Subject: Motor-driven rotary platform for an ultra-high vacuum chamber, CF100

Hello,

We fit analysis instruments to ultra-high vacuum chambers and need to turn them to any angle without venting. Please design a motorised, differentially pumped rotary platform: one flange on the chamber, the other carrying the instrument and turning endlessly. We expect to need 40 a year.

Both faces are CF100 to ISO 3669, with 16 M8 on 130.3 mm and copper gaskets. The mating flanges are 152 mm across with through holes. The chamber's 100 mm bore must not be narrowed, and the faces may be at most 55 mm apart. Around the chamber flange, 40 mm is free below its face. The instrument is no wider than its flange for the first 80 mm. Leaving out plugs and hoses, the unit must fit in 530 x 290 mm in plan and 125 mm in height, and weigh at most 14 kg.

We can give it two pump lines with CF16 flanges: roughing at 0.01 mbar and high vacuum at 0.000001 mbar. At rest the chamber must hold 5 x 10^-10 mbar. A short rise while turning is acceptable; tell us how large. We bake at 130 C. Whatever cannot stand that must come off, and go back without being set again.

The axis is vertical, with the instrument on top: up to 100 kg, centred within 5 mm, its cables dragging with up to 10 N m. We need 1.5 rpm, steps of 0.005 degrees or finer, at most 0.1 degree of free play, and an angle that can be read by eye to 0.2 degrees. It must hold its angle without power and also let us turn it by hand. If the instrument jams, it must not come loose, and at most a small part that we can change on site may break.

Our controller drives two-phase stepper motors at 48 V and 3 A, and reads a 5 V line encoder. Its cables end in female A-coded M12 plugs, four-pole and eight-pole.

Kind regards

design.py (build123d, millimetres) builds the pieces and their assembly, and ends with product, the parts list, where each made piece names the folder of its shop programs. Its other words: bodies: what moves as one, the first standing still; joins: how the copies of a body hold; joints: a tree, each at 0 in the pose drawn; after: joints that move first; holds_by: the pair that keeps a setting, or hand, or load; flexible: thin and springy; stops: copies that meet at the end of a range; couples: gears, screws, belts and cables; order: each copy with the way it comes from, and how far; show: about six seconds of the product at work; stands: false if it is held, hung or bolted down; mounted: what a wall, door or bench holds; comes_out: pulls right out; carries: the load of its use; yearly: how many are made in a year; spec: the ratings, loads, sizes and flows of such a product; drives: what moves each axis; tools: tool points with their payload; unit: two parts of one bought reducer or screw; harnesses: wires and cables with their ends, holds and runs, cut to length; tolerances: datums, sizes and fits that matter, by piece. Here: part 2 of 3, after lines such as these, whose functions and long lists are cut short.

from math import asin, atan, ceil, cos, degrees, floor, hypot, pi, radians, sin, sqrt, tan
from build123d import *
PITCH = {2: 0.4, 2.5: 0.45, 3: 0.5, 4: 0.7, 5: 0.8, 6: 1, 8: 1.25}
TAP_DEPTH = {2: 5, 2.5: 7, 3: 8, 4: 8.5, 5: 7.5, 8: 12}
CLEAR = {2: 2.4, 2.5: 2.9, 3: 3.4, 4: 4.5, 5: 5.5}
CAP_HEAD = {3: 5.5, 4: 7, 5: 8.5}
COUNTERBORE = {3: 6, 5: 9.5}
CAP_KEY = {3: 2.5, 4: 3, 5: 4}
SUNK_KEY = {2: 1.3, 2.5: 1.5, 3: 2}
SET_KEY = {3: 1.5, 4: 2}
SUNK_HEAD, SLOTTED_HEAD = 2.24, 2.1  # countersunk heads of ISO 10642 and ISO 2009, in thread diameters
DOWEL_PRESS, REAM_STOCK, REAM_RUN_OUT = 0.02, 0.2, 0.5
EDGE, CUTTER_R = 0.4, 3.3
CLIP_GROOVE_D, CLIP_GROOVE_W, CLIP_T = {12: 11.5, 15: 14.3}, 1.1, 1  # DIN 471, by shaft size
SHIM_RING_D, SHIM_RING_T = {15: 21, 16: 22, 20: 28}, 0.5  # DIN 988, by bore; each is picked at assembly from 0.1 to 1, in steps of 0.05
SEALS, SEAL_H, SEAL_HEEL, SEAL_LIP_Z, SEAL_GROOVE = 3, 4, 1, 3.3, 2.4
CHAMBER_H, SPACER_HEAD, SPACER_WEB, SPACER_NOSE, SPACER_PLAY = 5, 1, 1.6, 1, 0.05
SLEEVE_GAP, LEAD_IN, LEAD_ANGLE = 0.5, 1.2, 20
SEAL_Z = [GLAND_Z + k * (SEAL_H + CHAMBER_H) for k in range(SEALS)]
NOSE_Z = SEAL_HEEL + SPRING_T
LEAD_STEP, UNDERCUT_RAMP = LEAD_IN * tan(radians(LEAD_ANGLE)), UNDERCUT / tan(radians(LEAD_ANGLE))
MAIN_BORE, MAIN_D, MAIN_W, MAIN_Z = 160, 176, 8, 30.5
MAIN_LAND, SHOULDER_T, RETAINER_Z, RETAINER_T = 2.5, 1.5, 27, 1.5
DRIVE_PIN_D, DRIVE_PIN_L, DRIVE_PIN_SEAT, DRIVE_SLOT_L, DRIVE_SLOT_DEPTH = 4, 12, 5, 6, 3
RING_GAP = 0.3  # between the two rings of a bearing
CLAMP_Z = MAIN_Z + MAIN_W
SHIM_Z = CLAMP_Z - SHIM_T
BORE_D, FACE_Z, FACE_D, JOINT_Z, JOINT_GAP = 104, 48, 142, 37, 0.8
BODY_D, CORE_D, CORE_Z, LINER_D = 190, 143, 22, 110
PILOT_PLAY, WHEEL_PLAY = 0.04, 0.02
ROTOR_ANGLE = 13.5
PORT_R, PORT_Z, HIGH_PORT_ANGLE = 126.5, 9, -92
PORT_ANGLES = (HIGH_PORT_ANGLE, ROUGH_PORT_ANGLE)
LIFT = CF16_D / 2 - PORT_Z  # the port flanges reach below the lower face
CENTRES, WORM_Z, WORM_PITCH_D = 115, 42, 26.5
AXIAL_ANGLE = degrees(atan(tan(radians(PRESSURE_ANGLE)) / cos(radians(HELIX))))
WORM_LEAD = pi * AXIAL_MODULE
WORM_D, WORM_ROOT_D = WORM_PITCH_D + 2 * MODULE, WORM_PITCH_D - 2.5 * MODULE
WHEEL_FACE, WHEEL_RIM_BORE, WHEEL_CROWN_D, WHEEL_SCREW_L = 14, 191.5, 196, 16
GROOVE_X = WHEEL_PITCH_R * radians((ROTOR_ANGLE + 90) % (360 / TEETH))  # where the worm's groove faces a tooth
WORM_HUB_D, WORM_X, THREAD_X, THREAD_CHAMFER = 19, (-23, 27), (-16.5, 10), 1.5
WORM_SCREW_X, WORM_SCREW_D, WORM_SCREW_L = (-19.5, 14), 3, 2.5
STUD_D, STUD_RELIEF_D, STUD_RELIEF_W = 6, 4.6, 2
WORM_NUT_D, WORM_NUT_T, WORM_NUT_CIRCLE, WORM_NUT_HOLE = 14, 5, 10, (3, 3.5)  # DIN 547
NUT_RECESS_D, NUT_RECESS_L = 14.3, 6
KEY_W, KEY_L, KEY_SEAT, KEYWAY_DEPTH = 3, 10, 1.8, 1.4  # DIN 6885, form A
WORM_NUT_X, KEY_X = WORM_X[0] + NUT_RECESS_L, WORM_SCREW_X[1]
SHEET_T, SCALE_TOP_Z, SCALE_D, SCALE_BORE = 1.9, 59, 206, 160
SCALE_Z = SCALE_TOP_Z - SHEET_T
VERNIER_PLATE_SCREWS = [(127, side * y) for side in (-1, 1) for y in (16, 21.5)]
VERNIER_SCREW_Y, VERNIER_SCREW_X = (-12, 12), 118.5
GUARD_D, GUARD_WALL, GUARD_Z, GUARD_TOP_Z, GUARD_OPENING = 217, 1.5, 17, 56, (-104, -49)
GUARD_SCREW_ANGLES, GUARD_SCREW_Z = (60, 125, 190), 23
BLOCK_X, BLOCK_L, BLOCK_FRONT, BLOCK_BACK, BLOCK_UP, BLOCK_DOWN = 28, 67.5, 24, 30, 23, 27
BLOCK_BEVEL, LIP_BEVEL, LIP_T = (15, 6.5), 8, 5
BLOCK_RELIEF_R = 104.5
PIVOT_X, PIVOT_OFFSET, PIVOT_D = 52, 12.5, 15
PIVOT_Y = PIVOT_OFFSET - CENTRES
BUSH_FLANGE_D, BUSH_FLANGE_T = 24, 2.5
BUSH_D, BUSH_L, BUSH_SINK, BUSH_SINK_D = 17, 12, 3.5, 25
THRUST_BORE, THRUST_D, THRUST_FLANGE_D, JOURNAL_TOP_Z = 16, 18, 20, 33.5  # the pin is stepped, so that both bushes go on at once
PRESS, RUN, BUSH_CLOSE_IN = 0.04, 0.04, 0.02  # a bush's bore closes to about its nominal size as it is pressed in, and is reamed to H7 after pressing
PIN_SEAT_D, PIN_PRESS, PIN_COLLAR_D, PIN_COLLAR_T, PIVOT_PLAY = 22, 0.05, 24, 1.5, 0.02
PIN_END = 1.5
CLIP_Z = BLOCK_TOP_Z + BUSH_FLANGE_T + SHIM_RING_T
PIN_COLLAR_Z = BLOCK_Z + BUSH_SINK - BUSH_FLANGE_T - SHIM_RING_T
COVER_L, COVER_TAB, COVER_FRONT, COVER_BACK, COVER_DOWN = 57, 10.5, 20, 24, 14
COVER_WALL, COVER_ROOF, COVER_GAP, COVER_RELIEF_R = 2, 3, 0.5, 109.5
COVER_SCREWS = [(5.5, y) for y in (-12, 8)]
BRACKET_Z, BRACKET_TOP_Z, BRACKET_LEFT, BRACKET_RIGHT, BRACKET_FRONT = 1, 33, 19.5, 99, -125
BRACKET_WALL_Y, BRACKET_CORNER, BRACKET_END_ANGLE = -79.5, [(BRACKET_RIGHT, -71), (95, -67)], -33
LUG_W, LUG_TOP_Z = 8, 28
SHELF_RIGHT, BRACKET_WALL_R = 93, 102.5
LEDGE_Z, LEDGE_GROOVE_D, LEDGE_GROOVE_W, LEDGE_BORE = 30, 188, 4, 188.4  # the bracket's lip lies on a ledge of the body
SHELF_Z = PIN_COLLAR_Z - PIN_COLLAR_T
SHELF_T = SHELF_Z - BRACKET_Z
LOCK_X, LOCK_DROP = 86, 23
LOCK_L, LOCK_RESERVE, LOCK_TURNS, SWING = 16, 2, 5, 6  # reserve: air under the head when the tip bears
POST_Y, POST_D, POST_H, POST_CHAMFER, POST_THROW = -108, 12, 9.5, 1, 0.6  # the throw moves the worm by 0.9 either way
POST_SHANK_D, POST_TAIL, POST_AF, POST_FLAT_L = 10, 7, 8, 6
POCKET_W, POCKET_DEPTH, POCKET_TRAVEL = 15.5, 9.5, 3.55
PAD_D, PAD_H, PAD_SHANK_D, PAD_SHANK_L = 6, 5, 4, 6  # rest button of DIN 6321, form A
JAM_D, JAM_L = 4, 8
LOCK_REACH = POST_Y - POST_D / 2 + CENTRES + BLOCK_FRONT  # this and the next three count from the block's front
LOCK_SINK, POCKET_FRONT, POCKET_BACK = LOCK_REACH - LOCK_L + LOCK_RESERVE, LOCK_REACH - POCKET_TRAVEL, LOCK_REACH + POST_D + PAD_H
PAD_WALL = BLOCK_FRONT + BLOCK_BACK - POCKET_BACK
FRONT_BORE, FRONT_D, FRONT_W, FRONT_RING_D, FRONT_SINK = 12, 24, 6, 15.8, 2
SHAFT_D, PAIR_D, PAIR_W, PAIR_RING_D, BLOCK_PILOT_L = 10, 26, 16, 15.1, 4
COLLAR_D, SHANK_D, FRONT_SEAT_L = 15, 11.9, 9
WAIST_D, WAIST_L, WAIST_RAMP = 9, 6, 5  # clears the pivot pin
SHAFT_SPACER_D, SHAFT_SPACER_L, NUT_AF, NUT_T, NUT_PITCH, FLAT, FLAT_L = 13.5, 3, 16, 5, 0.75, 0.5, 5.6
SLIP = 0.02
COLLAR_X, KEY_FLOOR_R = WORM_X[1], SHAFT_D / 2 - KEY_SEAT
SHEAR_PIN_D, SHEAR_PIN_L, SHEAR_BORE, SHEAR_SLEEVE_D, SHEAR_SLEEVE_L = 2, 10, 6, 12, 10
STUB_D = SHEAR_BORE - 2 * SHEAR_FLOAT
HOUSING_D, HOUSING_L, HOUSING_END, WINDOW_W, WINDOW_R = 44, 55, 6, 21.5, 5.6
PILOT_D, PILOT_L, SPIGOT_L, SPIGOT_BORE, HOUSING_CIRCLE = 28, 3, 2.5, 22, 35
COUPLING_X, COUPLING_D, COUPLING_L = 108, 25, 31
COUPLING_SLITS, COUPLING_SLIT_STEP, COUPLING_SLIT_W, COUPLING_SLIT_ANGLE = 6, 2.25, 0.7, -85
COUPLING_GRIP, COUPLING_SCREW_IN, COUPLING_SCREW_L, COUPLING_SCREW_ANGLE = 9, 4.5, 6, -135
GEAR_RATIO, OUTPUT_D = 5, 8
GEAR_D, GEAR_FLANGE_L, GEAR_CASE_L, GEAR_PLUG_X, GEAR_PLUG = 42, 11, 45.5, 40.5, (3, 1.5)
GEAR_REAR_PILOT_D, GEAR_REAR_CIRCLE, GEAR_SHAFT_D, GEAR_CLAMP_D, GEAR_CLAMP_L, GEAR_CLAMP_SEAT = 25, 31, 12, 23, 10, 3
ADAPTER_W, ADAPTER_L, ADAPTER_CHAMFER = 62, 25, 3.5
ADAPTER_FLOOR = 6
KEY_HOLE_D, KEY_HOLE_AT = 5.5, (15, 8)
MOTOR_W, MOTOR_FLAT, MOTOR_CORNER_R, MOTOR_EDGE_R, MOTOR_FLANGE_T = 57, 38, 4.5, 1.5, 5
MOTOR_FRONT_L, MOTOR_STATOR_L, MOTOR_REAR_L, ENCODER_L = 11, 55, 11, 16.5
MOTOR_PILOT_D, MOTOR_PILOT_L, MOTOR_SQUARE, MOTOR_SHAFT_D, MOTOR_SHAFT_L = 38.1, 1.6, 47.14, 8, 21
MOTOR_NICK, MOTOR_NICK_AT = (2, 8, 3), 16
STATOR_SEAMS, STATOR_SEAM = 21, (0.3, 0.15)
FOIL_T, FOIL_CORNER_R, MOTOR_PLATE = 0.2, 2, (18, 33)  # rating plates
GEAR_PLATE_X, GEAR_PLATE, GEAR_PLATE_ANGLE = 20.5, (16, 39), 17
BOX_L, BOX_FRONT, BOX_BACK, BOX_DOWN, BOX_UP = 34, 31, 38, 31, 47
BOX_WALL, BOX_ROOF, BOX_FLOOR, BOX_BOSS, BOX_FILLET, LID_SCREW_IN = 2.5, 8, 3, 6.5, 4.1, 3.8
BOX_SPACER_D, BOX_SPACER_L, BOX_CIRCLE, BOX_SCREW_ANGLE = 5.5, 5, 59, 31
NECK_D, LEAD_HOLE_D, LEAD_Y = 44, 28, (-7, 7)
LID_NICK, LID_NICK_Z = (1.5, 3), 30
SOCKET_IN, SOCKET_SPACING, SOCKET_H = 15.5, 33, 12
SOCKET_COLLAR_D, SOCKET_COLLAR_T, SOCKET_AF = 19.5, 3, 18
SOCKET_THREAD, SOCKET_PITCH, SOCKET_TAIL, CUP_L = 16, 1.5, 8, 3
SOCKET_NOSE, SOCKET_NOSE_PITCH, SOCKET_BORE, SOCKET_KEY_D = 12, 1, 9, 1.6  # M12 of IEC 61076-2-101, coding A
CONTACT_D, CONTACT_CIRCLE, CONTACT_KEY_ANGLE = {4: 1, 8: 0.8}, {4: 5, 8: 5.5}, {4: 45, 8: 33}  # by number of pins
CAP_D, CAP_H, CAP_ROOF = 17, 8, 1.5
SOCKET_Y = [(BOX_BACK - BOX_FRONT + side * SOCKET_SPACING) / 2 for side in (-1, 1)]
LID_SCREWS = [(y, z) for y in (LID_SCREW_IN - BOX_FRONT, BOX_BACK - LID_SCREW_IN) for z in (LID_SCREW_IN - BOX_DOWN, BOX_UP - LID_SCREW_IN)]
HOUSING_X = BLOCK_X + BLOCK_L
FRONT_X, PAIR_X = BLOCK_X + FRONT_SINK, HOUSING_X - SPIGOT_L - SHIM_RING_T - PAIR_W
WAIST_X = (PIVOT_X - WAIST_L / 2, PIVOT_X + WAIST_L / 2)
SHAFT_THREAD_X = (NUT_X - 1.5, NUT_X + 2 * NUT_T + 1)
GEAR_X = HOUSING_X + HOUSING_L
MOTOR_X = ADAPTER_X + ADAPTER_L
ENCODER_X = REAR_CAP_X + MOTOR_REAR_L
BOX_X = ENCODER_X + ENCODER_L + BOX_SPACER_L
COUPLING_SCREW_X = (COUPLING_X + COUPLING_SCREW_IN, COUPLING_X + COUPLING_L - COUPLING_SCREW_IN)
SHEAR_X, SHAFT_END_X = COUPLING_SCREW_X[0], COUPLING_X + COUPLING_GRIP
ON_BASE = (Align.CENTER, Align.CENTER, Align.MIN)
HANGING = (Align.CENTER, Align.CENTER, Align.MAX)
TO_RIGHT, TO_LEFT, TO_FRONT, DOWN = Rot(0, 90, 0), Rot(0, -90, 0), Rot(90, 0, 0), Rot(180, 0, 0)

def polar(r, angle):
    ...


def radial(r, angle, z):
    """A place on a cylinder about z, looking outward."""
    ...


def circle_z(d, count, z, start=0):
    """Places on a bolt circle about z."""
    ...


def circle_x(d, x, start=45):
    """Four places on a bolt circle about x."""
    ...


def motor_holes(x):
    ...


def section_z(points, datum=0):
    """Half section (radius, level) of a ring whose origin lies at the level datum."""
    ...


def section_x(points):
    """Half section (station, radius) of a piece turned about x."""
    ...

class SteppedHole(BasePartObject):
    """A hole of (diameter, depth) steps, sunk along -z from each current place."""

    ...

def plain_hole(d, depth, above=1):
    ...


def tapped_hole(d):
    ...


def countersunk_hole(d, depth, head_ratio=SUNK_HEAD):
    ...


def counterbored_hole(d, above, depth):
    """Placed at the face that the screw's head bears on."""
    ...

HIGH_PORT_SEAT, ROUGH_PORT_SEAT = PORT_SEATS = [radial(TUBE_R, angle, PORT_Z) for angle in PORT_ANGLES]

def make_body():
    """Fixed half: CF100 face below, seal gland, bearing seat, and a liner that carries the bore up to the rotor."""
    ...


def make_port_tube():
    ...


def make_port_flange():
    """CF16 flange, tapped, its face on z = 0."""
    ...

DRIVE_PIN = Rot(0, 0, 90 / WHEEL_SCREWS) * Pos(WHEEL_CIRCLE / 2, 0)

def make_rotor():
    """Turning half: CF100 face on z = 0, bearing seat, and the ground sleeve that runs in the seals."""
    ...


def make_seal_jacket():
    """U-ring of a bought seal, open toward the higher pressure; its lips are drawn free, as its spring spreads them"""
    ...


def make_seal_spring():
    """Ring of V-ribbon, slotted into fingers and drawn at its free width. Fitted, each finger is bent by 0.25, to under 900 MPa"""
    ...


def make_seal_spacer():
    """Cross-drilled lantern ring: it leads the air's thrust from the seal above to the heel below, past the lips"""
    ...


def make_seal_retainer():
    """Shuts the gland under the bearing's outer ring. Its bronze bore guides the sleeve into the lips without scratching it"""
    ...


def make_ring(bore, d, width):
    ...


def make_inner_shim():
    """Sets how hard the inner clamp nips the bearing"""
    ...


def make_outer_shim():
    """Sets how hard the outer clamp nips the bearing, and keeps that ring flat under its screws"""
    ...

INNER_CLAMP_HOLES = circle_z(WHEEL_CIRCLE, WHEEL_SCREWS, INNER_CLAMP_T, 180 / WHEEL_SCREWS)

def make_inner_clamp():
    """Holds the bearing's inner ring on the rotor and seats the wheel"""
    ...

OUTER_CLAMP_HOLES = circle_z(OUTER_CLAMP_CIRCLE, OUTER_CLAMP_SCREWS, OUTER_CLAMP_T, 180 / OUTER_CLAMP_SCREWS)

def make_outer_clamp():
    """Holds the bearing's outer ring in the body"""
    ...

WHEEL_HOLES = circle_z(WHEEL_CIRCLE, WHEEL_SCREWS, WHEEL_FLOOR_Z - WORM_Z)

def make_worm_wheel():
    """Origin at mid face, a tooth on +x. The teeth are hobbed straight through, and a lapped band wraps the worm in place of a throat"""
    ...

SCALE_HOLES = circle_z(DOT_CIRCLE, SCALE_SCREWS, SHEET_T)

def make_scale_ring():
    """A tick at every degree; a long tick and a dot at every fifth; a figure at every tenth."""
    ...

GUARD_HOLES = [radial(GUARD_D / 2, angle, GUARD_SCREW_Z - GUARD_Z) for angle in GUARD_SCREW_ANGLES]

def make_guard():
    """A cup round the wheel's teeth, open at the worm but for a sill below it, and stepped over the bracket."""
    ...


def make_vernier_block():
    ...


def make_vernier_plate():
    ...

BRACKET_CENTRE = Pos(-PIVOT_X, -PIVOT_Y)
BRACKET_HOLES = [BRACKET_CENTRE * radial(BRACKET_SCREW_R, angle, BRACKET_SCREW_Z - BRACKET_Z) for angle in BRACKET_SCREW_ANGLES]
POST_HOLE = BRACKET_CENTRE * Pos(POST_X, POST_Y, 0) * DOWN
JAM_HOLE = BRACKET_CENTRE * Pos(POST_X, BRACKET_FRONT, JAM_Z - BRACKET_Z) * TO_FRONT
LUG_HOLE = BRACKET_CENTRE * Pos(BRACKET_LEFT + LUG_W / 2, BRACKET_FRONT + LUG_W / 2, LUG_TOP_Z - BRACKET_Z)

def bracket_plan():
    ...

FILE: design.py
def make_bracket():
    """Saddle on the body, with a shelf for pivot and stop post, and a tapped lug that holds a dial gauge. Origin under the pivot."""
    tall = BRACKET_TOP_Z - BRACKET_Z
    with BuildPart() as bracket:
        extrude(bracket_plan(), tall)
        # The saddle ends under a lip, which sets the worm's axis level
        with Locations(BRACKET_CENTRE):
            Cylinder(BODY_D / 2, LEDGE_Z - BRACKET_Z, align=ON_BASE, mode=Mode.SUBTRACT)
        for left, level in ((0, LUG_TOP_Z), (BRACKET_LEFT + LUG_W, SHELF_Z)):
            with BuildSketch(Plane.XY.offset(level - BRACKET_Z)) as step:
                with Locations(BRACKET_CENTRE * Pos(left, BRACKET_WALL_Y)):
                    Rectangle(GUARD_D, CENTRES, align=(Align.MIN, Align.MAX))
                with Locations(BRACKET_CENTRE):
                    Circle(BRACKET_WALL_R, mode=Mode.SUBTRACT)
                fillet(step.vertices(), CUTTER_R)
            extrude(amount=tall, mode=Mode.SUBTRACT)
        with Locations((0, 0, SHELF_T)):
            SteppedHole((PIN_SEAT_D + 2 * EDGE, 0), (PIN_SEAT_D, EDGE), (PIN_SEAT_D, tall))
        with Locations(*BRACKET_HOLES):
            counterbored_hole(5, tall, tall)
        with Locations(POST_HOLE):
            plain_hole(POST_SHANK_D, SHELF_T)
        with Locations(JAM_HOLE):
            plain_hole(JAM_D, POST_Y - BRACKET_FRONT)
        with Locations(LUG_HOLE):
            tapped_hole(4)
    return bracket.part


def make_stop_post():
    """Origin on the shelf. A spanner turns it from below, and the jam screw holds its shank"""
    with BuildPart() as post:
        Cylinder((POST_SHANK_D - SLIP) / 2, SHELF_T + POST_TAIL, align=HANGING)
        chamfer(post.edges().sort_by(Axis.Z)[0], EDGE)
        with Locations((POST_THROW, 0, 0)):
            Cylinder(POST_D / 2, POST_H, align=ON_BASE)
        chamfer(post.edges().sort_by(Axis.Z)[-1], POST_CHAMFER)
        with Locations((0, 0, -SHELF_T - POST_TAIL)), GridLocations(0, POST_AF + POST_SHANK_D, 1, 2):
            Box(POST_SHANK_D, POST_SHANK_D, POST_FLAT_L, align=ON_BASE, mode=Mode.SUBTRACT)
    return post.part


def pin_journals():
    """Section of the pivot pin from its collar up to the circlip's groove."""
    lower, upper = (THRUST_BORE - PIVOT_PLAY) / 2, (PIVOT_D - PIVOT_PLAY) / 2
    return [(lower, PIN_COLLAR_Z), (lower, JOURNAL_TOP_Z), (upper, JOURNAL_TOP_Z + 2 * LEAD_IN), (upper, CLIP_Z)]


def make_pivot_pin():
    """Pressed into the bracket down to its collar, on which the block turns; a DIN 471 circlip keeps the block on it."""
    tight, upper, groove, top = (PIN_SEAT_D + PIN_PRESS) / 2, (PIVOT_D - PIVOT_PLAY) / 2, CLIP_GROOVE_D[PIVOT_D] / 2, CLIP_Z + CLIP_GROOVE_W + PIN_END
    with BuildPart() as pin:
        revolve(section_z([
            (0, BRACKET_Z), (tight - LEAD_STEP, BRACKET_Z), (tight, BRACKET_Z + LEAD_IN), (tight, SHELF_Z),
            (PIN_COLLAR_D / 2, SHELF_Z), (PIN_COLLAR_D / 2, PIN_COLLAR_Z), *pin_journals(),
            (groove, CLIP_Z), (groove, CLIP_Z + CLIP_GROOVE_W), (upper, CLIP_Z + CLIP_GROOVE_W),
            (upper, top - EDGE), (upper - EDGE, top), (0, top)], BRACKET_Z), Axis.Z)
    return pin.part


def flanged_bush(bore_d, seat_d, flange_d):
    """The flange stands on z = 0."""
    bore, r, flange = (bore_d + BUSH_CLOSE_IN) / 2, (seat_d + PRESS) / 2, flange_d / 2
    with BuildPart() as bush:
        revolve(section_z([(bore, RING_GAP - BUSH_L), (bore + RING_GAP, -BUSH_L), (r - LEAD_STEP, -BUSH_L), (r, LEAD_IN - BUSH_L), (r, 0), (flange, 0),
                           (flange, BUSH_FLANGE_T - EDGE), (flange - EDGE, BUSH_FLANGE_T), (bore, BUSH_FLANGE_T)]), Axis.Z)
    return bush.part


def make_pivot_bush():
    return flanged_bush(PIVOT_D, BUSH_D, BUSH_FLANGE_D)


def make_thrust_bush():
    """Carries the block on the pin's collar; its flange is small enough to pass the wheel"""
    return flanged_bush(THRUST_BORE, THRUST_D, THRUST_FLANGE_D)


def make_circlip(d):
    """DIN 471, for a shaft of this size."""
    back, lug, eye_angle = {12: (1.8, 3.3, 20), 15: (2.2, 3.6, 17)}[d]
    groove, eye_d, offset, gap = CLIP_GROOVE_D[d], 1.7, 0.4, 1.6
    eyes = [polar((groove + lug) / 2, side * eye_angle) for side in (-1, 1)]
    with BuildPart() as clip:
        with BuildSketch():
            with Locations((-offset, 0)):
                Circle(groove / 2 + back - offset)
            with Locations(*eyes):
                Circle(lug / 2 + offset / 2)
                Circle(eye_d / 2, mode=Mode.SUBTRACT)
            Circle(groove / 2, mode=Mode.SUBTRACT)
            Rectangle(d, gap, align=(Align.MIN, Align.CENTER), mode=Mode.SUBTRACT)
        extrude(amount=CLIP_T)
    return clip.part


def make_shim_ring(bore):
    """DIN 988"""
    with BuildPart() as shim:
        Cylinder(SHIM_RING_D[bore] / 2 - SPACER_PLAY, SHIM_RING_T, align=ON_BASE)
        Hole(bore / 2 + SPACER_PLAY)
    return shim.part


def make_stop_pad():
    """Its head stands on z = 0"""
    with BuildPart() as pad:
        Cylinder(PAD_SHANK_D / 2, PAD_SHANK_L, align=HANGING)
        chamfer(pad.edges().sort_by(Axis.Z)[0], EDGE)
        Cylinder(PAD_D / 2, PAD_H, align=ON_BASE)
    return pad.part


BLOCK_PIVOT = Pos(PIVOT_X - BLOCK_X, PIVOT_OFFSET)
BLOCK_HOUSING_HOLES = [p * TO_RIGHT for p in circle_x(HOUSING_CIRCLE, BLOCK_L)]
BLOCK_COVER_HOLES = [Pos(x, y, BLOCK_UP) for x, y in COVER_SCREWS]
COVER_HOLES = [Pos(x, y, BLOCK_UP + COVER_ROOF) for x, y in COVER_SCREWS]
LOCK_HOLE = Pos(LOCK_X - BLOCK_X, -BLOCK_FRONT, -LOCK_DROP) * TO_FRONT
PAD_HOLE = LOCK_HOLE * Pos(0, 0, -BLOCK_FRONT - BLOCK_BACK) * DOWN


def post_pocket():
    """Plan of the pocket under the block; its front wall meets the post when the worm is swung out"""
    with BuildSketch(Plane.XY.offset(-BLOCK_DOWN)) as pocket, Locations((LOCK_X - BLOCK_X, (POCKET_FRONT + POCKET_BACK) / 2 - BLOCK_FRONT)):
        RectangleRounded(POCKET_W, POCKET_BACK - POCKET_FRONT, CUTTER_R)
    return pocket.sketch


def make_worm_block():
    """Origin on the worm's axis at the left face. A lip reaches over the scale."""
    with BuildPart() as block:
        with BuildSketch(Plane.XY.offset(-BLOCK_DOWN)):
            Polygon((0, BLOCK_BEVEL[1] - BLOCK_FRONT), (BLOCK_BEVEL[0], -BLOCK_FRONT), (BLOCK_L, -BLOCK_FRONT),
                    (BLOCK_L, BLOCK_BACK), (LIP_BEVEL, BLOCK_BACK), (0, BLOCK_BACK - LIP_BEVEL), align=None)
        extrude(amount=BLOCK_DOWN + BLOCK_UP)
        # Room for the wheel, in mesh and swung out
        with BuildSketch(Plane.XY.offset(-BLOCK_DOWN)):
            with Locations(*[BLOCK_PIVOT * Rot(0, 0, -swing) * BRACKET_CENTRE for swing in (0, SWING)]):
                Circle(BLOCK_RELIEF_R)
        extrude(amount=BLOCK_DOWN + BLOCK_UP - LIP_T, mode=Mode.SUBTRACT)
        with Locations(BLOCK_PIVOT * Pos(0, 0, -BLOCK_DOWN) * DOWN):
            SteppedHole((BUSH_SINK_D, 0), (BUSH_SINK_D, BUSH_SINK), (THRUST_D, BUSH_SINK), (THRUST_D, BLOCK_DOWN), (BUSH_D, BLOCK_DOWN),
                        (BUSH_D, BLOCK_DOWN + BLOCK_UP))
        # Housing pilot, seat and shoulder of the bearing pair, and the front bearing's seat, in one line
        with Locations(Pos(BLOCK_L, 0, 0) * TO_RIGHT):
            shoulder = HOUSING_X - PAIR_X
            SteppedHole((PILOT_D, 0), (PILOT_D, BLOCK_PILOT_L), (PAIR_D + 2 * EDGE, BLOCK_PILOT_L), (PAIR_D, BLOCK_PILOT_L + EDGE),
                        (PAIR_D, shoulder), (FRONT_D, shoulder), (FRONT_D, BLOCK_L - EDGE), (FRONT_D + 2 * EDGE, BLOCK_L))
        with Locations(*BLOCK_COVER_HOLES):
            tapped_hole(3)
        with Locations(*BLOCK_HOUSING_HOLES):
            tapped_hole(4)
        extrude(post_pocket(), POCKET_DEPTH, mode=Mode.SUBTRACT)
        with Locations(PAD_HOLE):
            plain_hole(PAD_SHANK_D - DOWEL_PRESS, PAD_WALL)
        # The lock screw's counterbore notches the lower edge
        with Locations(LOCK_HOLE):
            SteppedHole((COUNTERBORE[5], 0), (COUNTERBORE[5], LOCK_SINK), (5, LOCK_SINK), (5, POCKET_FRONT))
    return block.part


def make_mesh_cover():
    """Hood over the open side of the mesh, milled from below and screwed on the worm block, whose origin it shares"""
    width, depth = COVER_FRONT + COVER_BACK, COVER_DOWN + BLOCK_UP
    with BuildPart() as cover:
        with BuildSketch(Plane.XY.offset(BLOCK_UP)):
            with Locations((-COVER_L, -COVER_FRONT)):
                Rectangle(COVER_L + COVER_TAB, width, align=Align.MIN)
        extrude(amount=COVER_ROOF)
        with BuildSketch(Plane.XY.offset(-COVER_DOWN)):
            with Locations((-COVER_L, -COVER_FRONT)):
                Rectangle(COVER_L - COVER_GAP, width, align=Align.MIN)
            with Locations((COVER_WALL - COVER_L, COVER_WALL - COVER_FRONT)):
                RectangleRounded(2 * COVER_L, width - 2 * COVER_WALL, CUTTER_R, align=Align.MIN, mode=Mode.SUBTRACT)
        extrude(amount=depth)
        # Room for guard and scale, under a rim as low as the block's lip
        with BuildSketch(Plane.XY.offset(-COVER_DOWN)):
            with Locations((-BLOCK_X, CENTRES)):
                Circle(COVER_RELIEF_R)
        extrude(amount=depth - LIP_T, mode=Mode.SUBTRACT)
        with Locations(*COVER_HOLES):
            countersunk_hole(3, COVER_ROOF)
    return cover.part


WORM_SCREW_HOLES = [Pos(x, 0, WORM_HUB_D / 2) for x in WORM_SCREW_X]


def worm_blank():
    """Half section (station, radius) of the worm before its thread is cut."""
    hub, tip, bore, recess = WORM_HUB_D / 2, WORM_D / 2, SHAFT_D / 2, NUT_RECESS_D / 2
    return [(WORM_X[0], recess), (WORM_NUT_X, recess), (WORM_NUT_X, bore), (WORM_X[1] - EDGE, bore), (WORM_X[1], bore + EDGE),
            (WORM_X[1], hub), (THREAD_X[1], hub), (THREAD_X[1] - THREAD_CHAMFER, tip),
            (THREAD_X[0] + THREAD_CHAMFER, tip), (THREAD_X[0], hub), (WORM_X[0] + EDGE, hub), (WORM_X[0], hub - EDGE)]


def make_worm():
    """Origin at the mesh; a tooth space faces the wheel's nearest tooth."""
    hub, tip = WORM_HUB_D / 2, WORM_D / 2
    flank = [(r, WORM_LEAD / 4 + (r - WORM_PITCH_D / 2) * tan(radians(AXIAL_ANGLE))) for r in (WORM_ROOT_D / 2, tip + 1)]
    with BuildPart() as turn:
        with BuildLine():
            Helix(WORM_LEAD, WORM_LEAD, WORM_PITCH_D / 2)
        sweep(section_z(flank + [(r, -z) for r, z in reversed(flank)]), is_frenet=True)
    with BuildPart() as worm:
        revolve(section_x(worm_blank()).rotate(Axis.X, -90), Axis.X)
        for k in range(floor((THREAD_X[0] - GROOVE_X) / WORM_LEAD - 0.5), ceil((THREAD_X[1] - GROOVE_X) / WORM_LEAD + 0.5)):
            with Locations(Plane.YZ.offset(GROOVE_X + k * WORM_LEAD).location):
                add(turn.part, mode=Mode.SUBTRACT)
        with Locations((sum(WORM_X) / 2, 0, 0)):
            Box(WORM_X[1] - WORM_X[0], KEY_W, SHAFT_D / 2 + KEYWAY_DEPTH, align=ON_BASE, mode=Mode.SUBTRACT)
        with Locations(*WORM_SCREW_HOLES):
            plain_hole(WORM_SCREW_D, hub)
    return worm.part


def make_worm_nut():
    """DIN 547, with two holes for a pin spanner"""
    with BuildPart() as nut:
        Cylinder(WORM_NUT_D / 2, WORM_NUT_T, align=ON_BASE)
        Hole(STUD_D / 2)
        with Locations(*circle_z(WORM_NUT_CIRCLE, 2, WORM_NUT_T, 90)):
            plain_hole(*WORM_NUT_HOLE)
    return nut.part


def key_outline():
    with BuildSketch() as outline:
        SlotOverall(KEY_L, KEY_W)
    return outline.sketch


def make_worm_key():
    """DIN 6885, form A"""
    with BuildPart() as key:
        extrude(key_outline(), KEY_W)
    return key.part


KEY_PLACE = Pos(KEY_X, 0, KEY_FLOOR_R)
SHEAR_PLACE = Rot(COUPLING_SCREW_ANGLE, 0, 0) * Pos(SHEAR_X, 0, 0)
SHAFT_PIN_HOLE, SLEEVE_PIN_HOLE = SHEAR_PLACE * TO_FRONT * Pos(0, 0, STUB_D / 2), TO_FRONT * Pos(0, 0, SHEAR_SLEEVE_D / 2)
STUD_X = (WORM_NUT_X - WORM_NUT_T - EDGE, WORM_NUT_X + PITCH[STUD_D])
WORM_SEAT_X = STUD_X[1] + STUD_RELIEF_W
STUD_RELIEF = (STUD_RELIEF_D, STUD_X[1], WORM_SEAT_X)
FRONT_CLIP_GROOVE = (CLIP_GROOVE_D[FRONT_BORE], FRONT_X + FRONT_W, FRONT_X + FRONT_W + CLIP_GROOVE_W)


def shaft_blank():
    """Half section (station, radius) of the worm shaft before its waist and grooves are cut."""
    r, stud, seat, stub, end = SHAFT_D / 2, STUD_D / 2, (SHAFT_D - SLIP) / 2, STUB_D / 2, SHAFT_END_X
    return [(STUD_X[0], 0), (STUD_X[0], stud - EDGE), (STUD_X[0] + EDGE, stud), (WORM_SEAT_X, stud),
            (WORM_SEAT_X, seat - EDGE), (WORM_SEAT_X + EDGE, seat), (COLLAR_X, seat), (COLLAR_X, COLLAR_D / 2), (FRONT_X, COLLAR_D / 2),
            (FRONT_X, FRONT_BORE / 2), (FRONT_X + FRONT_SEAT_L, FRONT_BORE / 2), (FRONT_X + FRONT_SEAT_L + LEAD_IN, SHANK_D / 2),
            (PAIR_X, SHANK_D / 2), (PAIR_X, r), (SHAFT_THREAD_X[1] - EDGE, r), (SHAFT_THREAD_X[1], r - EDGE), (SHAFT_THREAD_X[1], stub),
            (end - EDGE, stub), (end, stub - EDGE), (end, 0)]


def make_worm_shaft():
    """Origin at the mesh. The nuts clamp the pair's inner rings solid against a shoulder; their force passes no ball"""
    with BuildPart() as shaft:
        revolve(section_x(shaft_blank()), Axis.X)
        revolve(section_x([(WAIST_X[0] - WAIST_RAMP, SHANK_D / 2), (WAIST_X[0], WAIST_D / 2), (WAIST_X[1], WAIST_D / 2),
                           (WAIST_X[1] + WAIST_RAMP, SHANK_D / 2)]), Axis.X, mode=Mode.SUBTRACT)
        for d, start, end in (STUD_RELIEF, FRONT_CLIP_GROOVE):
            revolve(section_x([(start, d / 2), (end, d / 2), (end, COLLAR_D), (start, COLLAR_D)]), Axis.X, mode=Mode.SUBTRACT)
        extrude(KEY_PLACE * key_outline(), KEY_W, mode=Mode.SUBTRACT)
        with Locations(SHAFT_PIN_HOLE):
            plain_hole(SHEAR_PIN_D, STUB_D)
    return shaft.part


SLEEVE_FLAT = Pos(0, 0, SHEAR_SLEEVE_D / 2 - FLAT)


def make_shear_sleeve():
    """Origin at the pin, which the coupling's bore keeps in once it has sheared"""
    with BuildPart() as sleeve:
        with Locations(Pos(SHAFT_END_X - SHEAR_X, 0, 0) * TO_LEFT):
            Cylinder((SHEAR_SLEEVE_D - SLIP) / 2, SHEAR_SLEEVE_L, align=ON_BASE)
            Hole(SHEAR_BORE / 2)
        with Locations(SLEEVE_PIN_HOLE):
            plain_hole(SHEAR_PIN_D, SHEAR_SLEEVE_D)
        with Locations(SLEEVE_FLAT):
            Box(FLAT_L, SHEAR_SLEEVE_D, 2 * FLAT, align=ON_BASE, mode=Mode.SUBTRACT)
    return sleeve.part


def make_shaft_spacer():
    with BuildPart() as spacer:
        Cylinder(SHAFT_SPACER_D / 2, SHAFT_SPACER_L, align=ON_BASE)
        Hole(SHAFT_D / 2 + SPACER_PLAY)
    return spacer.part


# Motor train

HOUSING_HOLES = [p * TO_LEFT for p in circle_x(HOUSING_CIRCLE, 0, 0)]


def window_outline():
    with BuildSketch() as window, Locations((HOUSING_L / 2, 0)):
        RectangleRounded(HOUSING_L - 2 * HOUSING_END, WINDOW_W, WINDOW_R)
    return window.sketch


def make_coupling_housing():
    """Two crossing slots give four windows; the screws of both ends sit in them. The spigot clamps the bearing pair's outer rings."""
    r, spigot, tip = HOUSING_D / 2, (PILOT_D - PILOT_PLAY) / 2, -SPIGOT_L
    with BuildPart() as housing:
        revolve(section_x([
            (tip, SPIGOT_BORE / 2), (HOUSING_END, SPIGOT_BORE / 2), (HOUSING_END, PILOT_D / 2), (HOUSING_L, PILOT_D / 2),
            (HOUSING_L, r - EDGE), (HOUSING_L - EDGE, r), (EDGE, r), (0, r - EDGE),
            (0, spigot), (tip + EDGE, spigot), (tip, spigot - EDGE)]), Axis.X)
        for plane in (Plane.XY, Plane.XZ):
            extrude(plane * window_outline(), HOUSING_D, both=True, mode=Mode.SUBTRACT)
        with Locations(*HOUSING_HOLES):
            plain_hole(CLEAR[4], HOUSING_L)
    return housing.part


def make_coupling():
    """Slit coupling, 12 to 8."""
    first = (COUPLING_L - (COUPLING_SLITS - 1) * COUPLING_SLIT_STEP) / 2
    with BuildPart() as coupling:
        with BuildSketch(Plane.YZ.rotated((COUPLING_SCREW_ANGLE + 90, 0, 0))):
            Circle(COUPLING_D / 2)
            Circle(OUTPUT_D / 2, mode=Mode.SUBTRACT)
        extrude(amount=COUPLING_L)
        with Locations(TO_LEFT):
            plain_hole(SHEAR_SLEEVE_D, COUPLING_L - COUPLING_GRIP)
        chamfer(coupling.edges().filter_by(GeomType.CIRCLE), EDGE)
        with Locations(*[Rot(COUPLING_SLIT_ANGLE + 120 * k, 0, 0) * Pos(first + k * COUPLING_SLIT_STEP, 0, -COUPLING_D / 5) for k in range(COUPLING_SLITS)]):
            Box(COUPLING_SLIT_W, 2 * COUPLING_D, COUPLING_D, align=ON_BASE, mode=Mode.SUBTRACT)
        with Locations(*[Rot(COUPLING_SCREW_ANGLE, 0, 0) * Pos(x - COUPLING_X, 0, COUPLING_D / 2) for x in COUPLING_SCREW_X]):
            plain_hole(4, COUPLING_D / 2)
    return coupling.part


def make_gearhead_flange():
    r, pilot, bore = GEAR_D / 2, (PILOT_D - PILOT_PLAY) / 2, (GEAR_SHAFT_D + RUN) / 2
    with BuildPart() as flange:
        revolve(section_x([(-PILOT_L, bore), (GEAR_FLANGE_L, bore), (GEAR_FLANGE_L, r), (EDGE, r), (0, r - EDGE),
                           (0, pilot), (EDGE - PILOT_L, pilot), (-PILOT_L, pilot - EDGE)]), Axis.X)
        with Locations(*[p * TO_LEFT for p in circle_x(HOUSING_CIRCLE, 0)]):
            plain_hole(4, TAP_DEPTH[4])
    return flange.part


def make_gearhead_case():
    r, pilot, bore, end = GEAR_D / 2, (GEAR_REAR_PILOT_D - PILOT_PLAY) / 2, (GEAR_SHAFT_D + RUN) / 2, GEAR_CASE_L + PILOT_L
    room = GEAR_CASE_L - GEAR_FLANGE_L
    with BuildPart() as case:
        revolve(section_x([(0, HOUSING_CIRCLE / 2), (room, HOUSING_CIRCLE / 2), (room, bore), (end, bore), (end, pilot - EDGE), (end - EDGE, pilot),
                           (GEAR_CASE_L, pilot), (GEAR_CASE_L, r), (0, r)]), Axis.X)
        with Locations(*[p * TO_RIGHT for p in circle_x(GEAR_REAR_CIRCLE, GEAR_CASE_L)]):
            plain_hole(3, TAP_DEPTH[3])
        # Socket of the grease plug
        with Locations((GEAR_PLUG_X, 0, r)):
            plain_hole(*GEAR_PLUG)
    return case.part


def make_gearhead_plate():
    """Rating plate of foil, wrapped over the top of the case."""
    with BuildPart() as plate:
        with Locations(TO_RIGHT):
            Cylinder(GEAR_D / 2 + FOIL_T, GEAR_CASE_L)
            Hole(GEAR_D / 2)
        with BuildSketch():
            RectangleRounded(*GEAR_PLATE, FOIL_CORNER_R)
        extrude(amount=GEAR_D, mode=Mode.INTERSECT)
    return plate.part


def make_gearhead_output():
    """Shaft and planet carrier; origin on the gearhead's face."""
    tip, carrier = COUPLING_X + COUPLING_L - COUPLING_GRIP - GEAR_X, (GEAR_FLANGE_L + RUN, GEAR_CASE_L - PILOT_L - RUN)
    with BuildPart() as output:
        revolve(section_x([(tip, 0), (carrier[1], 0), (carrier[1], GEAR_REAR_CIRCLE / 2), (carrier[0], GEAR_REAR_CIRCLE / 2), (carrier[0], GEAR_SHAFT_D / 2),
                           (-PILOT_L, GEAR_SHAFT_D / 2), (-PILOT_L, (OUTPUT_D - SLIP) / 2), (tip, (OUTPUT_D - SLIP) / 2)]), Axis.X)
        with Locations(Rot(COUPLING_SCREW_ANGLE, 0, 0) * Pos(tip, 0, OUTPUT_D / 2 - FLAT)):
            Box(3 * COUPLING_GRIP, OUTPUT_D, 2 * FLAT, align=ON_BASE, mode=Mode.SUBTRACT)
    return output.part


def make_gearhead_input():
    """Sun shaft with the slit collar that clamps the motor's shaft; origin on the gearhead's back."""
    r, sun = GEAR_SHAFT_D / 2, (-GEAR_FLANGE_L - PILOT_L, -GEAR_FLANGE_L - RUN)
    collar = (KEY_HOLE_AT[0] - GEAR_CLAMP_L / 2, KEY_HOLE_AT[0] + GEAR_CLAMP_L / 2)
    with BuildPart() as sun_shaft:
        revolve(section_x([(sun[0], 0), (PILOT_L, 0), (PILOT_L, MOTOR_SHAFT_D / 2), (collar[1], MOTOR_SHAFT_D / 2), (collar[1], GEAR_CLAMP_D / 2),
                           (collar[0], GEAR_CLAMP_D / 2), (collar[0], r), (sun[1], r), (sun[1], r + 2), (sun[0], r + 2)]), Axis.X)
        with Locations((KEY_HOLE_AT[0], GEAR_CLAMP_D / 2, 0)):
            Box(GEAR_CLAMP_L, GEAR_CLAMP_D, 1, mode=Mode.SUBTRACT)
        with Locations((*KEY_HOLE_AT, GEAR_CLAMP_SEAT)):
            SteppedHole((COUNTERBORE[3], -GEAR_CLAMP_D), (COUNTERBORE[3], 0), (CLEAR[3], 0), (CLEAR[3], GEAR_CLAMP_SEAT), (3, GEAR_CLAMP_SEAT), (3, GEAR_CLAMP_D))
    return sun_shaft.part


ADAPTER_GEAR_HOLES = [p * TO_LEFT for p in circle_x(GEAR_REAR_CIRCLE, 0)]
ADAPTER_MOTOR_HOLES = [p * TO_RIGHT for p in motor_holes(ADAPTER_L)]
KEY_HOLE = Pos(*KEY_HOLE_AT, ADAPTER_W / 2)


def make_motor_adapter():
    """Takes the gearhead's pilot on one side and a NEMA 23 motor on the other."""
    with BuildPart() as adapter:
        Box(ADAPTER_L, ADAPTER_W, ADAPTER_W, align=(Align.MIN, Align.CENTER, Align.CENTER))
        chamfer(adapter.edges().filter_by(Axis.X), ADAPTER_CHAMFER)
        with Locations(TO_LEFT):
            SteppedHole((GEAR_REAR_PILOT_D, 0), (GEAR_REAR_PILOT_D, ADAPTER_FLOOR), (MOTOR_PILOT_D, ADAPTER_FLOOR), (MOTOR_PILOT_D, ADAPTER_L))
        with Locations(*ADAPTER_GEAR_HOLES):
            plain_hole(CLEAR[3], ADAPTER_FLOOR)
        with Locations(*ADAPTER_MOTOR_HOLES):
            tapped_hole(4)
        # A key reaches the shaft clamp through the top
        with Locations(KEY_HOLE):
            plain_hole(KEY_HOLE_D, ADAPTER_W / 2)
    return adapter.part


def motor_outline(bore):
    """Section of the motor, with a channel for a screw at each corner."""
    with BuildSketch(Plane.YZ) as outline:
        Rectangle(MOTOR_W, MOTOR_W)
        with GridLocations(2 * MOTOR_FLAT, 2 * MOTOR_FLAT, 2, 2):
            RectangleRounded(MOTOR_FLAT, MOTOR_FLAT, MOTOR_CORNER_R, mode=Mode.SUBTRACT)
        fillet([v for v in outline.vertices() if max(abs(v.X), abs(v.Y)) > MOTOR_W / 2 - EDGE], MOTOR_EDGE_R)
        Circle(bore / 2, mode=Mode.SUBTRACT)
    return outline.sketch


def make_motor_front_cap():
    with BuildPart() as cap:
        with BuildSketch(Plane.YZ):
            RectangleRounded(MOTOR_W, MOTOR_W, MOTOR_CORNER_R)
        extrude(amount=MOTOR_FLANGE_T)
        extrude(motor_outline(MOTOR_SHAFT_D + RUN), MOTOR_FRONT_L)
        with Locations(TO_LEFT):
            Cylinder((MOTOR_PILOT_D - PILOT_PLAY) / 2, MOTOR_PILOT_L, align=ON_BASE)
            Hole((MOTOR_SHAFT_D + RUN) / 2)
        with Locations(*[p * TO_LEFT for p in motor_holes(0)]):
            plain_hole(CLEAR[4], MOTOR_FLANGE_T)
        with Locations(*[Rot(90 * k, 0, 0) * Pos(0, MOTOR_NICK_AT, MOTOR_W / 2) for k in range(4)]):
            Box(*MOTOR_NICK, align=(Align.MIN, Align.CENTER, Align.MAX), mode=Mode.SUBTRACT)
    return cap.part


def make_motor_stator():
    with BuildPart() as stator:
        extrude(motor_outline(MOTOR_FLAT), MOTOR_STATOR_L)
        # Seams of the lamination stack
        with Locations(*[Rot(90 * k, 0, 0) * Pos(MOTOR_STATOR_L / 2, 0, MOTOR_W / 2) for k in range(4)]):
            with GridLocations(MOTOR_STATOR_L / (STATOR_SEAMS + 1), 0, STATOR_SEAMS, 1):
                Box(STATOR_SEAM[0], MOTOR_W, STATOR_SEAM[1], align=HANGING, mode=Mode.SUBTRACT)
    return stator.part


def make_motor_plate():
    """Rating plate of foil."""
    with BuildPart() as plate:
        with BuildSketch():
            RectangleRounded(*MOTOR_PLATE, FOIL_CORNER_R)
        extrude(amount=FOIL_T)
    return plate.part


def make_motor_rear_cap():
    with BuildPart() as cap:
        extrude(motor_outline(MOTOR_SHAFT_D + RUN), MOTOR_REAR_L)
    return cap.part


def make_motor_encoder():
    """All leads leave through the neck at its back."""
    with BuildPart() as encoder:
        extrude(motor_outline(MOTOR_FLAT), ENCODER_L)
        with Locations(Pos(ENCODER_L - BOX_FLOOR, 0, 0) * TO_RIGHT):
            Cylinder(NECK_D / 2, BOX_FLOOR + BOX_SPACER_L - EDGE, align=ON_BASE)
            Cylinder(LEAD_HOLE_D / 2 - EDGE, 2 * BOX_FLOOR + BOX_SPACER_L, align=ON_BASE)
        with Locations(*[p * TO_RIGHT for p in circle_x(BOX_CIRCLE, ENCODER_L, BOX_SCREW_ANGLE)]):
            plain_hole(3, TAP_DEPTH[3])
    return encoder.part


def make_motor_shaft():
    """Shaft and rotor; origin on the motor's face."""
    r, rotor = MOTOR_SHAFT_D / 2, (MOTOR_FRONT_L + RUN, MOTOR_FRONT_L + MOTOR_STATOR_L - RUN)
    with BuildPart() as shaft:
        revolve(section_x([(-MOTOR_SHAFT_L, 0), (ENCODER_X - MOTOR_X, 0), (ENCODER_X - MOTOR_X, r), (rotor[1], r), (rotor[1], MOTOR_FLAT / 2 - EDGE),
                           (rotor[0], MOTOR_FLAT / 2 - EDGE), (rotor[0], r), (-MOTOR_SHAFT_L, r)]), Axis.X)
    return shaft.part


def make_box_spacer():
    with BuildPart() as spacer:
        Cylinder(BOX_SPACER_D / 2, BOX_SPACER_L, align=ON_BASE)
        Hole(CLEAR[3] / 2)
    return spacer.part


BOX_FLOOR_HOLES = [p * TO_LEFT for p in circle_x(BOX_CIRCLE, 0, BOX_SCREW_ANGLE)]
BOX_LID_THREADS = [Pos(BOX_L, y, z) * TO_RIGHT for y, z in LID_SCREWS]
BOX_SOCKET_HOLES = [Pos(SOCKET_IN, y, BOX_UP) for y in SOCKET_Y]
LID_HOLES = [Pos(SHEET_T, y, z) * TO_RIGHT for y, z in LID_SCREWS]


def box_outline():
    with BuildSketch(Plane.YZ) as outline, Locations((-BOX_FRONT, -BOX_DOWN)):
        Rectangle(BOX_FRONT + BOX_BACK, BOX_DOWN + BOX_UP, align=Align.MIN)
    return outline.sketch


def make_connector_box():
    """Origin on the motor's axis; open at the back."""
    with BuildPart() as box:
        extrude(box_outline(), BOX_L)
        with BuildSketch(Plane.YZ.offset(BOX_FLOOR)) as pocket:
            with Locations((BOX_WALL - BOX_FRONT, BOX_WALL - BOX_DOWN)):
                Rectangle(BOX_FRONT + BOX_BACK - 2 * BOX_WALL, BOX_DOWN + BOX_UP - BOX_WALL - BOX_ROOF, align=Align.MIN)
            with Locations(*LID_SCREWS):
                Circle(BOX_BOSS / 2, mode=Mode.SUBTRACT)
            fillet(pocket.edges().filter_by(GeomType.LINE).vertices(), BOX_FILLET)
        extrude(amount=BOX_L, mode=Mode.SUBTRACT)
        with Locations(TO_LEFT):
            plain_hole(LEAD_HOLE_D, BOX_FLOOR)
        with Locations(*BOX_FLOOR_HOLES):
            plain_hole(CLEAR[3], BOX_FLOOR)
        with Locations(*BOX_LID_THREADS):
            tapped_hole(2.5)
        with Locations(*BOX_SOCKET_HOLES):
            plain_hole(SOCKET_THREAD, BOX_ROOF)
    return box.part


def make_box_lid():
    with BuildPart() as lid:
        extrude(box_outline(), SHEET_T)
        with Locations(*LID_HOLES):
            countersunk_hole(2.5, SHEET_T)
        # Nick to lift it by
        with Locations((0, -BOX_FRONT, LID_NICK_Z)):
            Box(SHEET_T, *LID_NICK, align=(Align.MIN, Align.MIN, Align.CENTER), mode=Mode.SUBTRACT)
    return lid.part


def socket_pins(count):
    """Places of the contacts of an M12 socket: pins 1 and 2 flank the key on +x, and pin 8 stands in the middle."""
    round_rim, gap = min(count, 7), CONTACT_KEY_ANGLE[count]
    angles = [-gap, *[gap + k * (360 - 2 * gap) / (round_rim - 1) for k in range(round_rim - 1)]]
    return [polar(CONTACT_CIRCLE[count] / 2, angle) for angle in angles] + [(0, 0)] * (count - round_rim)


def make_socket(pins):
    """M12 panel socket with solder cups; its round collar, with two spanner flats, stands on z = 0."""
    with BuildPart() as socket:
        with BuildSketch():
            Circle(SOCKET_COLLAR_D / 2)
            Rectangle(SOCKET_AF, 2 * SOCKET_COLLAR_D, mode=Mode.INTERSECT)
        extrude(amount=SOCKET_COLLAR_T)
        Cylinder(SOCKET_NOSE / 2, SOCKET_H, align=ON_BASE)
        Cylinder(SOCKET_THREAD / 2, SOCKET_TAIL, align=HANGING)
        with Locations((0, 0, SOCKET_H)):
            plain_hole(SOCKET_BORE, SOCKET_H - SOCKET_COLLAR_T)
        # The key lets the plug in one way only
        with Locations((SOCKET_BORE / 2, 0, 0)):
            Cylinder(SOCKET_KEY_D / 2, SOCKET_H - EDGE, align=ON_BASE)
        with Locations(*[(x, y, -SOCKET_TAIL - CUP_L) for x, y in socket_pins(pins)]):
            Cylinder(CONTACT_D[pins] / 2, SOCKET_TAIL + SOCKET_H, align=ON_BASE)
    return socket.part

def make_socket_cap():
    """Its roof lies on z = 0."""
    with BuildPart() as cap:
        with Locations((0, 0, CAP_ROOF)):
            Cylinder(CAP_D / 2, CAP_H, align=HANGING)
        chamfer(cap.edges().filter_by(GeomType.CIRCLE), EDGE)
        plain_hole(SOCKET_NOSE, CAP_H, above=0)
    return cap.part


# Standard fasteners


def hexagon(across, z):
    with BuildSketch(Plane.XY.offset(z)) as outline:
        RegularPolygon(across / 2, 6, major_radius=False)
    return outline.sketch


def make_cap_screw(d, length):
    """ISO 4762."""
    r, head, edge = d / 2, CAP_HEAD[d] / 2, d / 10
    with BuildPart() as screw:
        revolve(section_z([(0, -length), (r - edge, -length), (r, edge - length), (r, 0), (head, 0), (head, d - edge), (head - edge, d), (0, d)]), Axis.Z)
        extrude(hexagon(CAP_KEY[d], d), -0.55 * d, mode=Mode.SUBTRACT)
    return screw.part


def make_sunk_screw(d, length):
    """ISO 10642."""
    r, head, edge = d / 2, SUNK_HEAD * d / 2, d / 10
    with BuildPart() as screw:
        revolve(section_z([(0, -length), (r - edge, -length), (r, edge - length), (r, r - head), (head, 0), (0, 0)]), Axis.Z)
        extrude(hexagon(SUNK_KEY[d], 0), -0.44 * d, mode=Mode.SUBTRACT)
    return screw.part


def make_slotted_screw(d, length):
    """ISO 2009."""
    r, edge, rim, slot = d / 2, d / 10, 0.4, (0.8, 0.75)
    head = SLOTTED_HEAD * d / 2
    with BuildPart() as screw:
        revolve(section_z([(0, -length), (r - edge, -length), (r, edge - length), (r, r - head), (head - rim, -rim), (head - rim, 0), (0, 0)]), Axis.Z)
        Box(2 * head, *slot, rotation=(0, 0, 45), align=HANGING, mode=Mode.SUBTRACT)
    return screw.part


def make_set_screw(d, length):
    """ISO 4026."""
    with BuildPart() as screw:
        Cylinder(d / 2, length, align=HANGING)
        chamfer(screw.edges().sort_by(Axis.Z)[0], 0.12 * d)
        extrude(hexagon(SET_KEY[d], 0), -d / 2, mode=Mode.SUBTRACT)
    return screw.part


def make_dowel(d, length):
    """ISO 2338."""
    with BuildPart() as dowel:
        Cylinder(d / 2, length, align=ON_BASE)
        chamfer(dowel.edges().filter_by(GeomType.CIRCLE), d / 10)
    return dowel.part


def make_shaft_nut():
    """ISO 4035."""
    with BuildPart() as nut:
        Cylinder(NUT_AF / 2 + 1.5, NUT_T, align=ON_BASE)
        chamfer(nut.edges().filter_by(GeomType.CIRCLE), 1.4)
        extrude(hexagon(NUT_AF, 0), NUT_T, mode=Mode.INTERSECT)
        Hole(SHAFT_D / 2)
    return nut.part


# Places in the product

FIXED = Pos(0, 0, LIFT)
TURNED = FIXED * Rot(0, 0, ROTOR_ANGLE)
DRIVE = FIXED * Pos(0, -CENTRES, WORM_Z)
PIVOT = FIXED * Pos(PIVOT_X, PIVOT_Y, 0)
SOCKETS = [DRIVE * Pos(BOX_X, 0, 0) * p for p in BOX_SOCKET_HOLES]
LOCK_MOUTH = DRIVE * Pos(BLOCK_X, 0, 0) * LOCK_HOLE
LOCK = LOCK_MOUTH * Pos(0, 0, LOCK_L - LOCK_REACH)

if __name__ == "__main__":
    port_tube, port_flange, box_spacer, socket_cap = make_port_tube(), make_port_flange(), make_box_spacer(), make_socket_cap()
    jacket, spring, seal_spacer = make_seal_jacket(), make_seal_spring(), make_seal_spacer()
    ball_circle, shaft_nut = (MAIN_BORE + MAIN_D) / 2, make_shaft_nut()
    cap_m3x12, cap_m3x30, cap_m4x12, cap_m5x10 = make_cap_screw(3, 12), make_cap_screw(3, 30), make_cap_screw(4, 12), make_cap_screw(5, 10)
    sunk_m2x6, sunk_m25x8, sunk_m3x10, sunk_m3x20 = make_sunk_screw(2, 6), make_sunk_screw(2.5, 8), make_sunk_screw(3, 10), make_sunk_screw(3, 20)
    worm_screw, coupling_screw, slotted_m3x16 = make_set_screw(WORM_SCREW_D, WORM_SCREW_L), make_set_screw(4, COUPLING_SCREW_L), make_slotted_screw(3, WHEEL_SCREW_L)
    assembly = Compound(children=[
        FIXED * make_body(),  # Body-1
        *[FIXED * seat * port_tube for seat in PORT_SEATS],  # Port tube
        *[FIXED * radial(PORT_R, angle, PORT_Z) * port_flange for angle in PORT_ANGLES],  # Port flange
        *[FIXED * Pos(0, 0, z) * jacket for z in SEAL_Z],  # Seal jacket
        *[FIXED * Pos(0, 0, z + SEAL_HEEL) * spring for z in SEAL_Z],  # Seal spring
        *[FIXED * Pos(0, 0, z + NOSE_Z) * Rot(0, 0, angle) * seal_spacer for z, angle in zip(SEAL_Z, PORT_ANGLES)],  # Seal spacer
        FIXED * Pos(0, 0, RETAINER_Z) * make_seal_retainer(),  # Seal retainer-1
        TURNED * Pos(0, 0, FACE_Z) * make_rotor(),  # Rotor-1
        TURNED * Pos(0, 0, MAIN_Z) * make_ring(MAIN_BORE, ball_circle - RING_GAP, MAIN_W),  # Main bearing inner-1
        FIXED * Pos(0, 0, MAIN_Z) * make_ring(ball_circle + RING_GAP, MAIN_D, MAIN_W),  # Main bearing outer-1
        TURNED * Pos(0, 0, SHIM_Z - DRIVE_PIN_SEAT) * DRIVE_PIN * make_dowel(DRIVE_PIN_D, DRIVE_PIN_L),  # Drive pin-1
        TURNED * Pos(0, 0, SHIM_Z) * make_inner_shim(),  # Inner shim-1
        TURNED * Pos(0, 0, CLAMP_Z) * make_inner_clamp(),  # Inner clamp-1
        *[TURNED * Pos(0, 0, CLAMP_Z) * p * sunk_m3x10 for p in INNER_CLAMP_HOLES],  # Inner clamp screw
        FIXED * Pos(0, 0, SHIM_Z) * make_outer_shim(),  # Outer shim-1
        FIXED * Pos(0, 0, CLAMP_Z) * make_outer_clamp(),  # Outer clamp-1
        *[FIXED * Pos(0, 0, CLAMP_Z) * p * sunk_m25x8 for p in OUTER_CLAMP_HOLES],  # Outer clamp screw
        TURNED * Pos(0, 0, WORM_Z) * make_worm_wheel(),  # Worm wheel-1
        *[TURNED * Pos(0, 0, WORM_Z) * p * slotted_m3x16 for p in WHEEL_HOLES],  # Wheel screw
        TURNED * Pos(0, 0, SCALE_Z) * make_scale_ring(),  # Scale ring-1
        *[TURNED * Pos(0, 0, SCALE_Z) * p * sunk_m25x8 for p in SCALE_HOLES],  # Scale screw
        FIXED * Pos(0, 0, GUARD_Z) * make_guard(),  # Guard-1
        *[FIXED * Pos(0, 0, GUARD_Z) * p * sunk_m3x20 for p in GUARD_HOLES],  # Guard screw
        FIXED * Pos(GUARD_D / 2, 0, GUARD_Z) * make_vernier_block(),  # Vernier block-1
        *[FIXED * Pos(VERNIER_SCREW_X, y, GUARD_SCREW_Z) * TO_RIGHT * cap_m3x30 for y in VERNIER_SCREW_Y],  # Vernier block screw
        FIXED * Pos(GUARD_D / 2, 0, SCALE_Z) * make_vernier_plate(),  # Vernier plate-1
        *[FIXED * Pos(x, y, SCALE_TOP_Z) * sunk_m2x6 for x, y in VERNIER_PLATE_SCREWS],  # Vernier plate screw
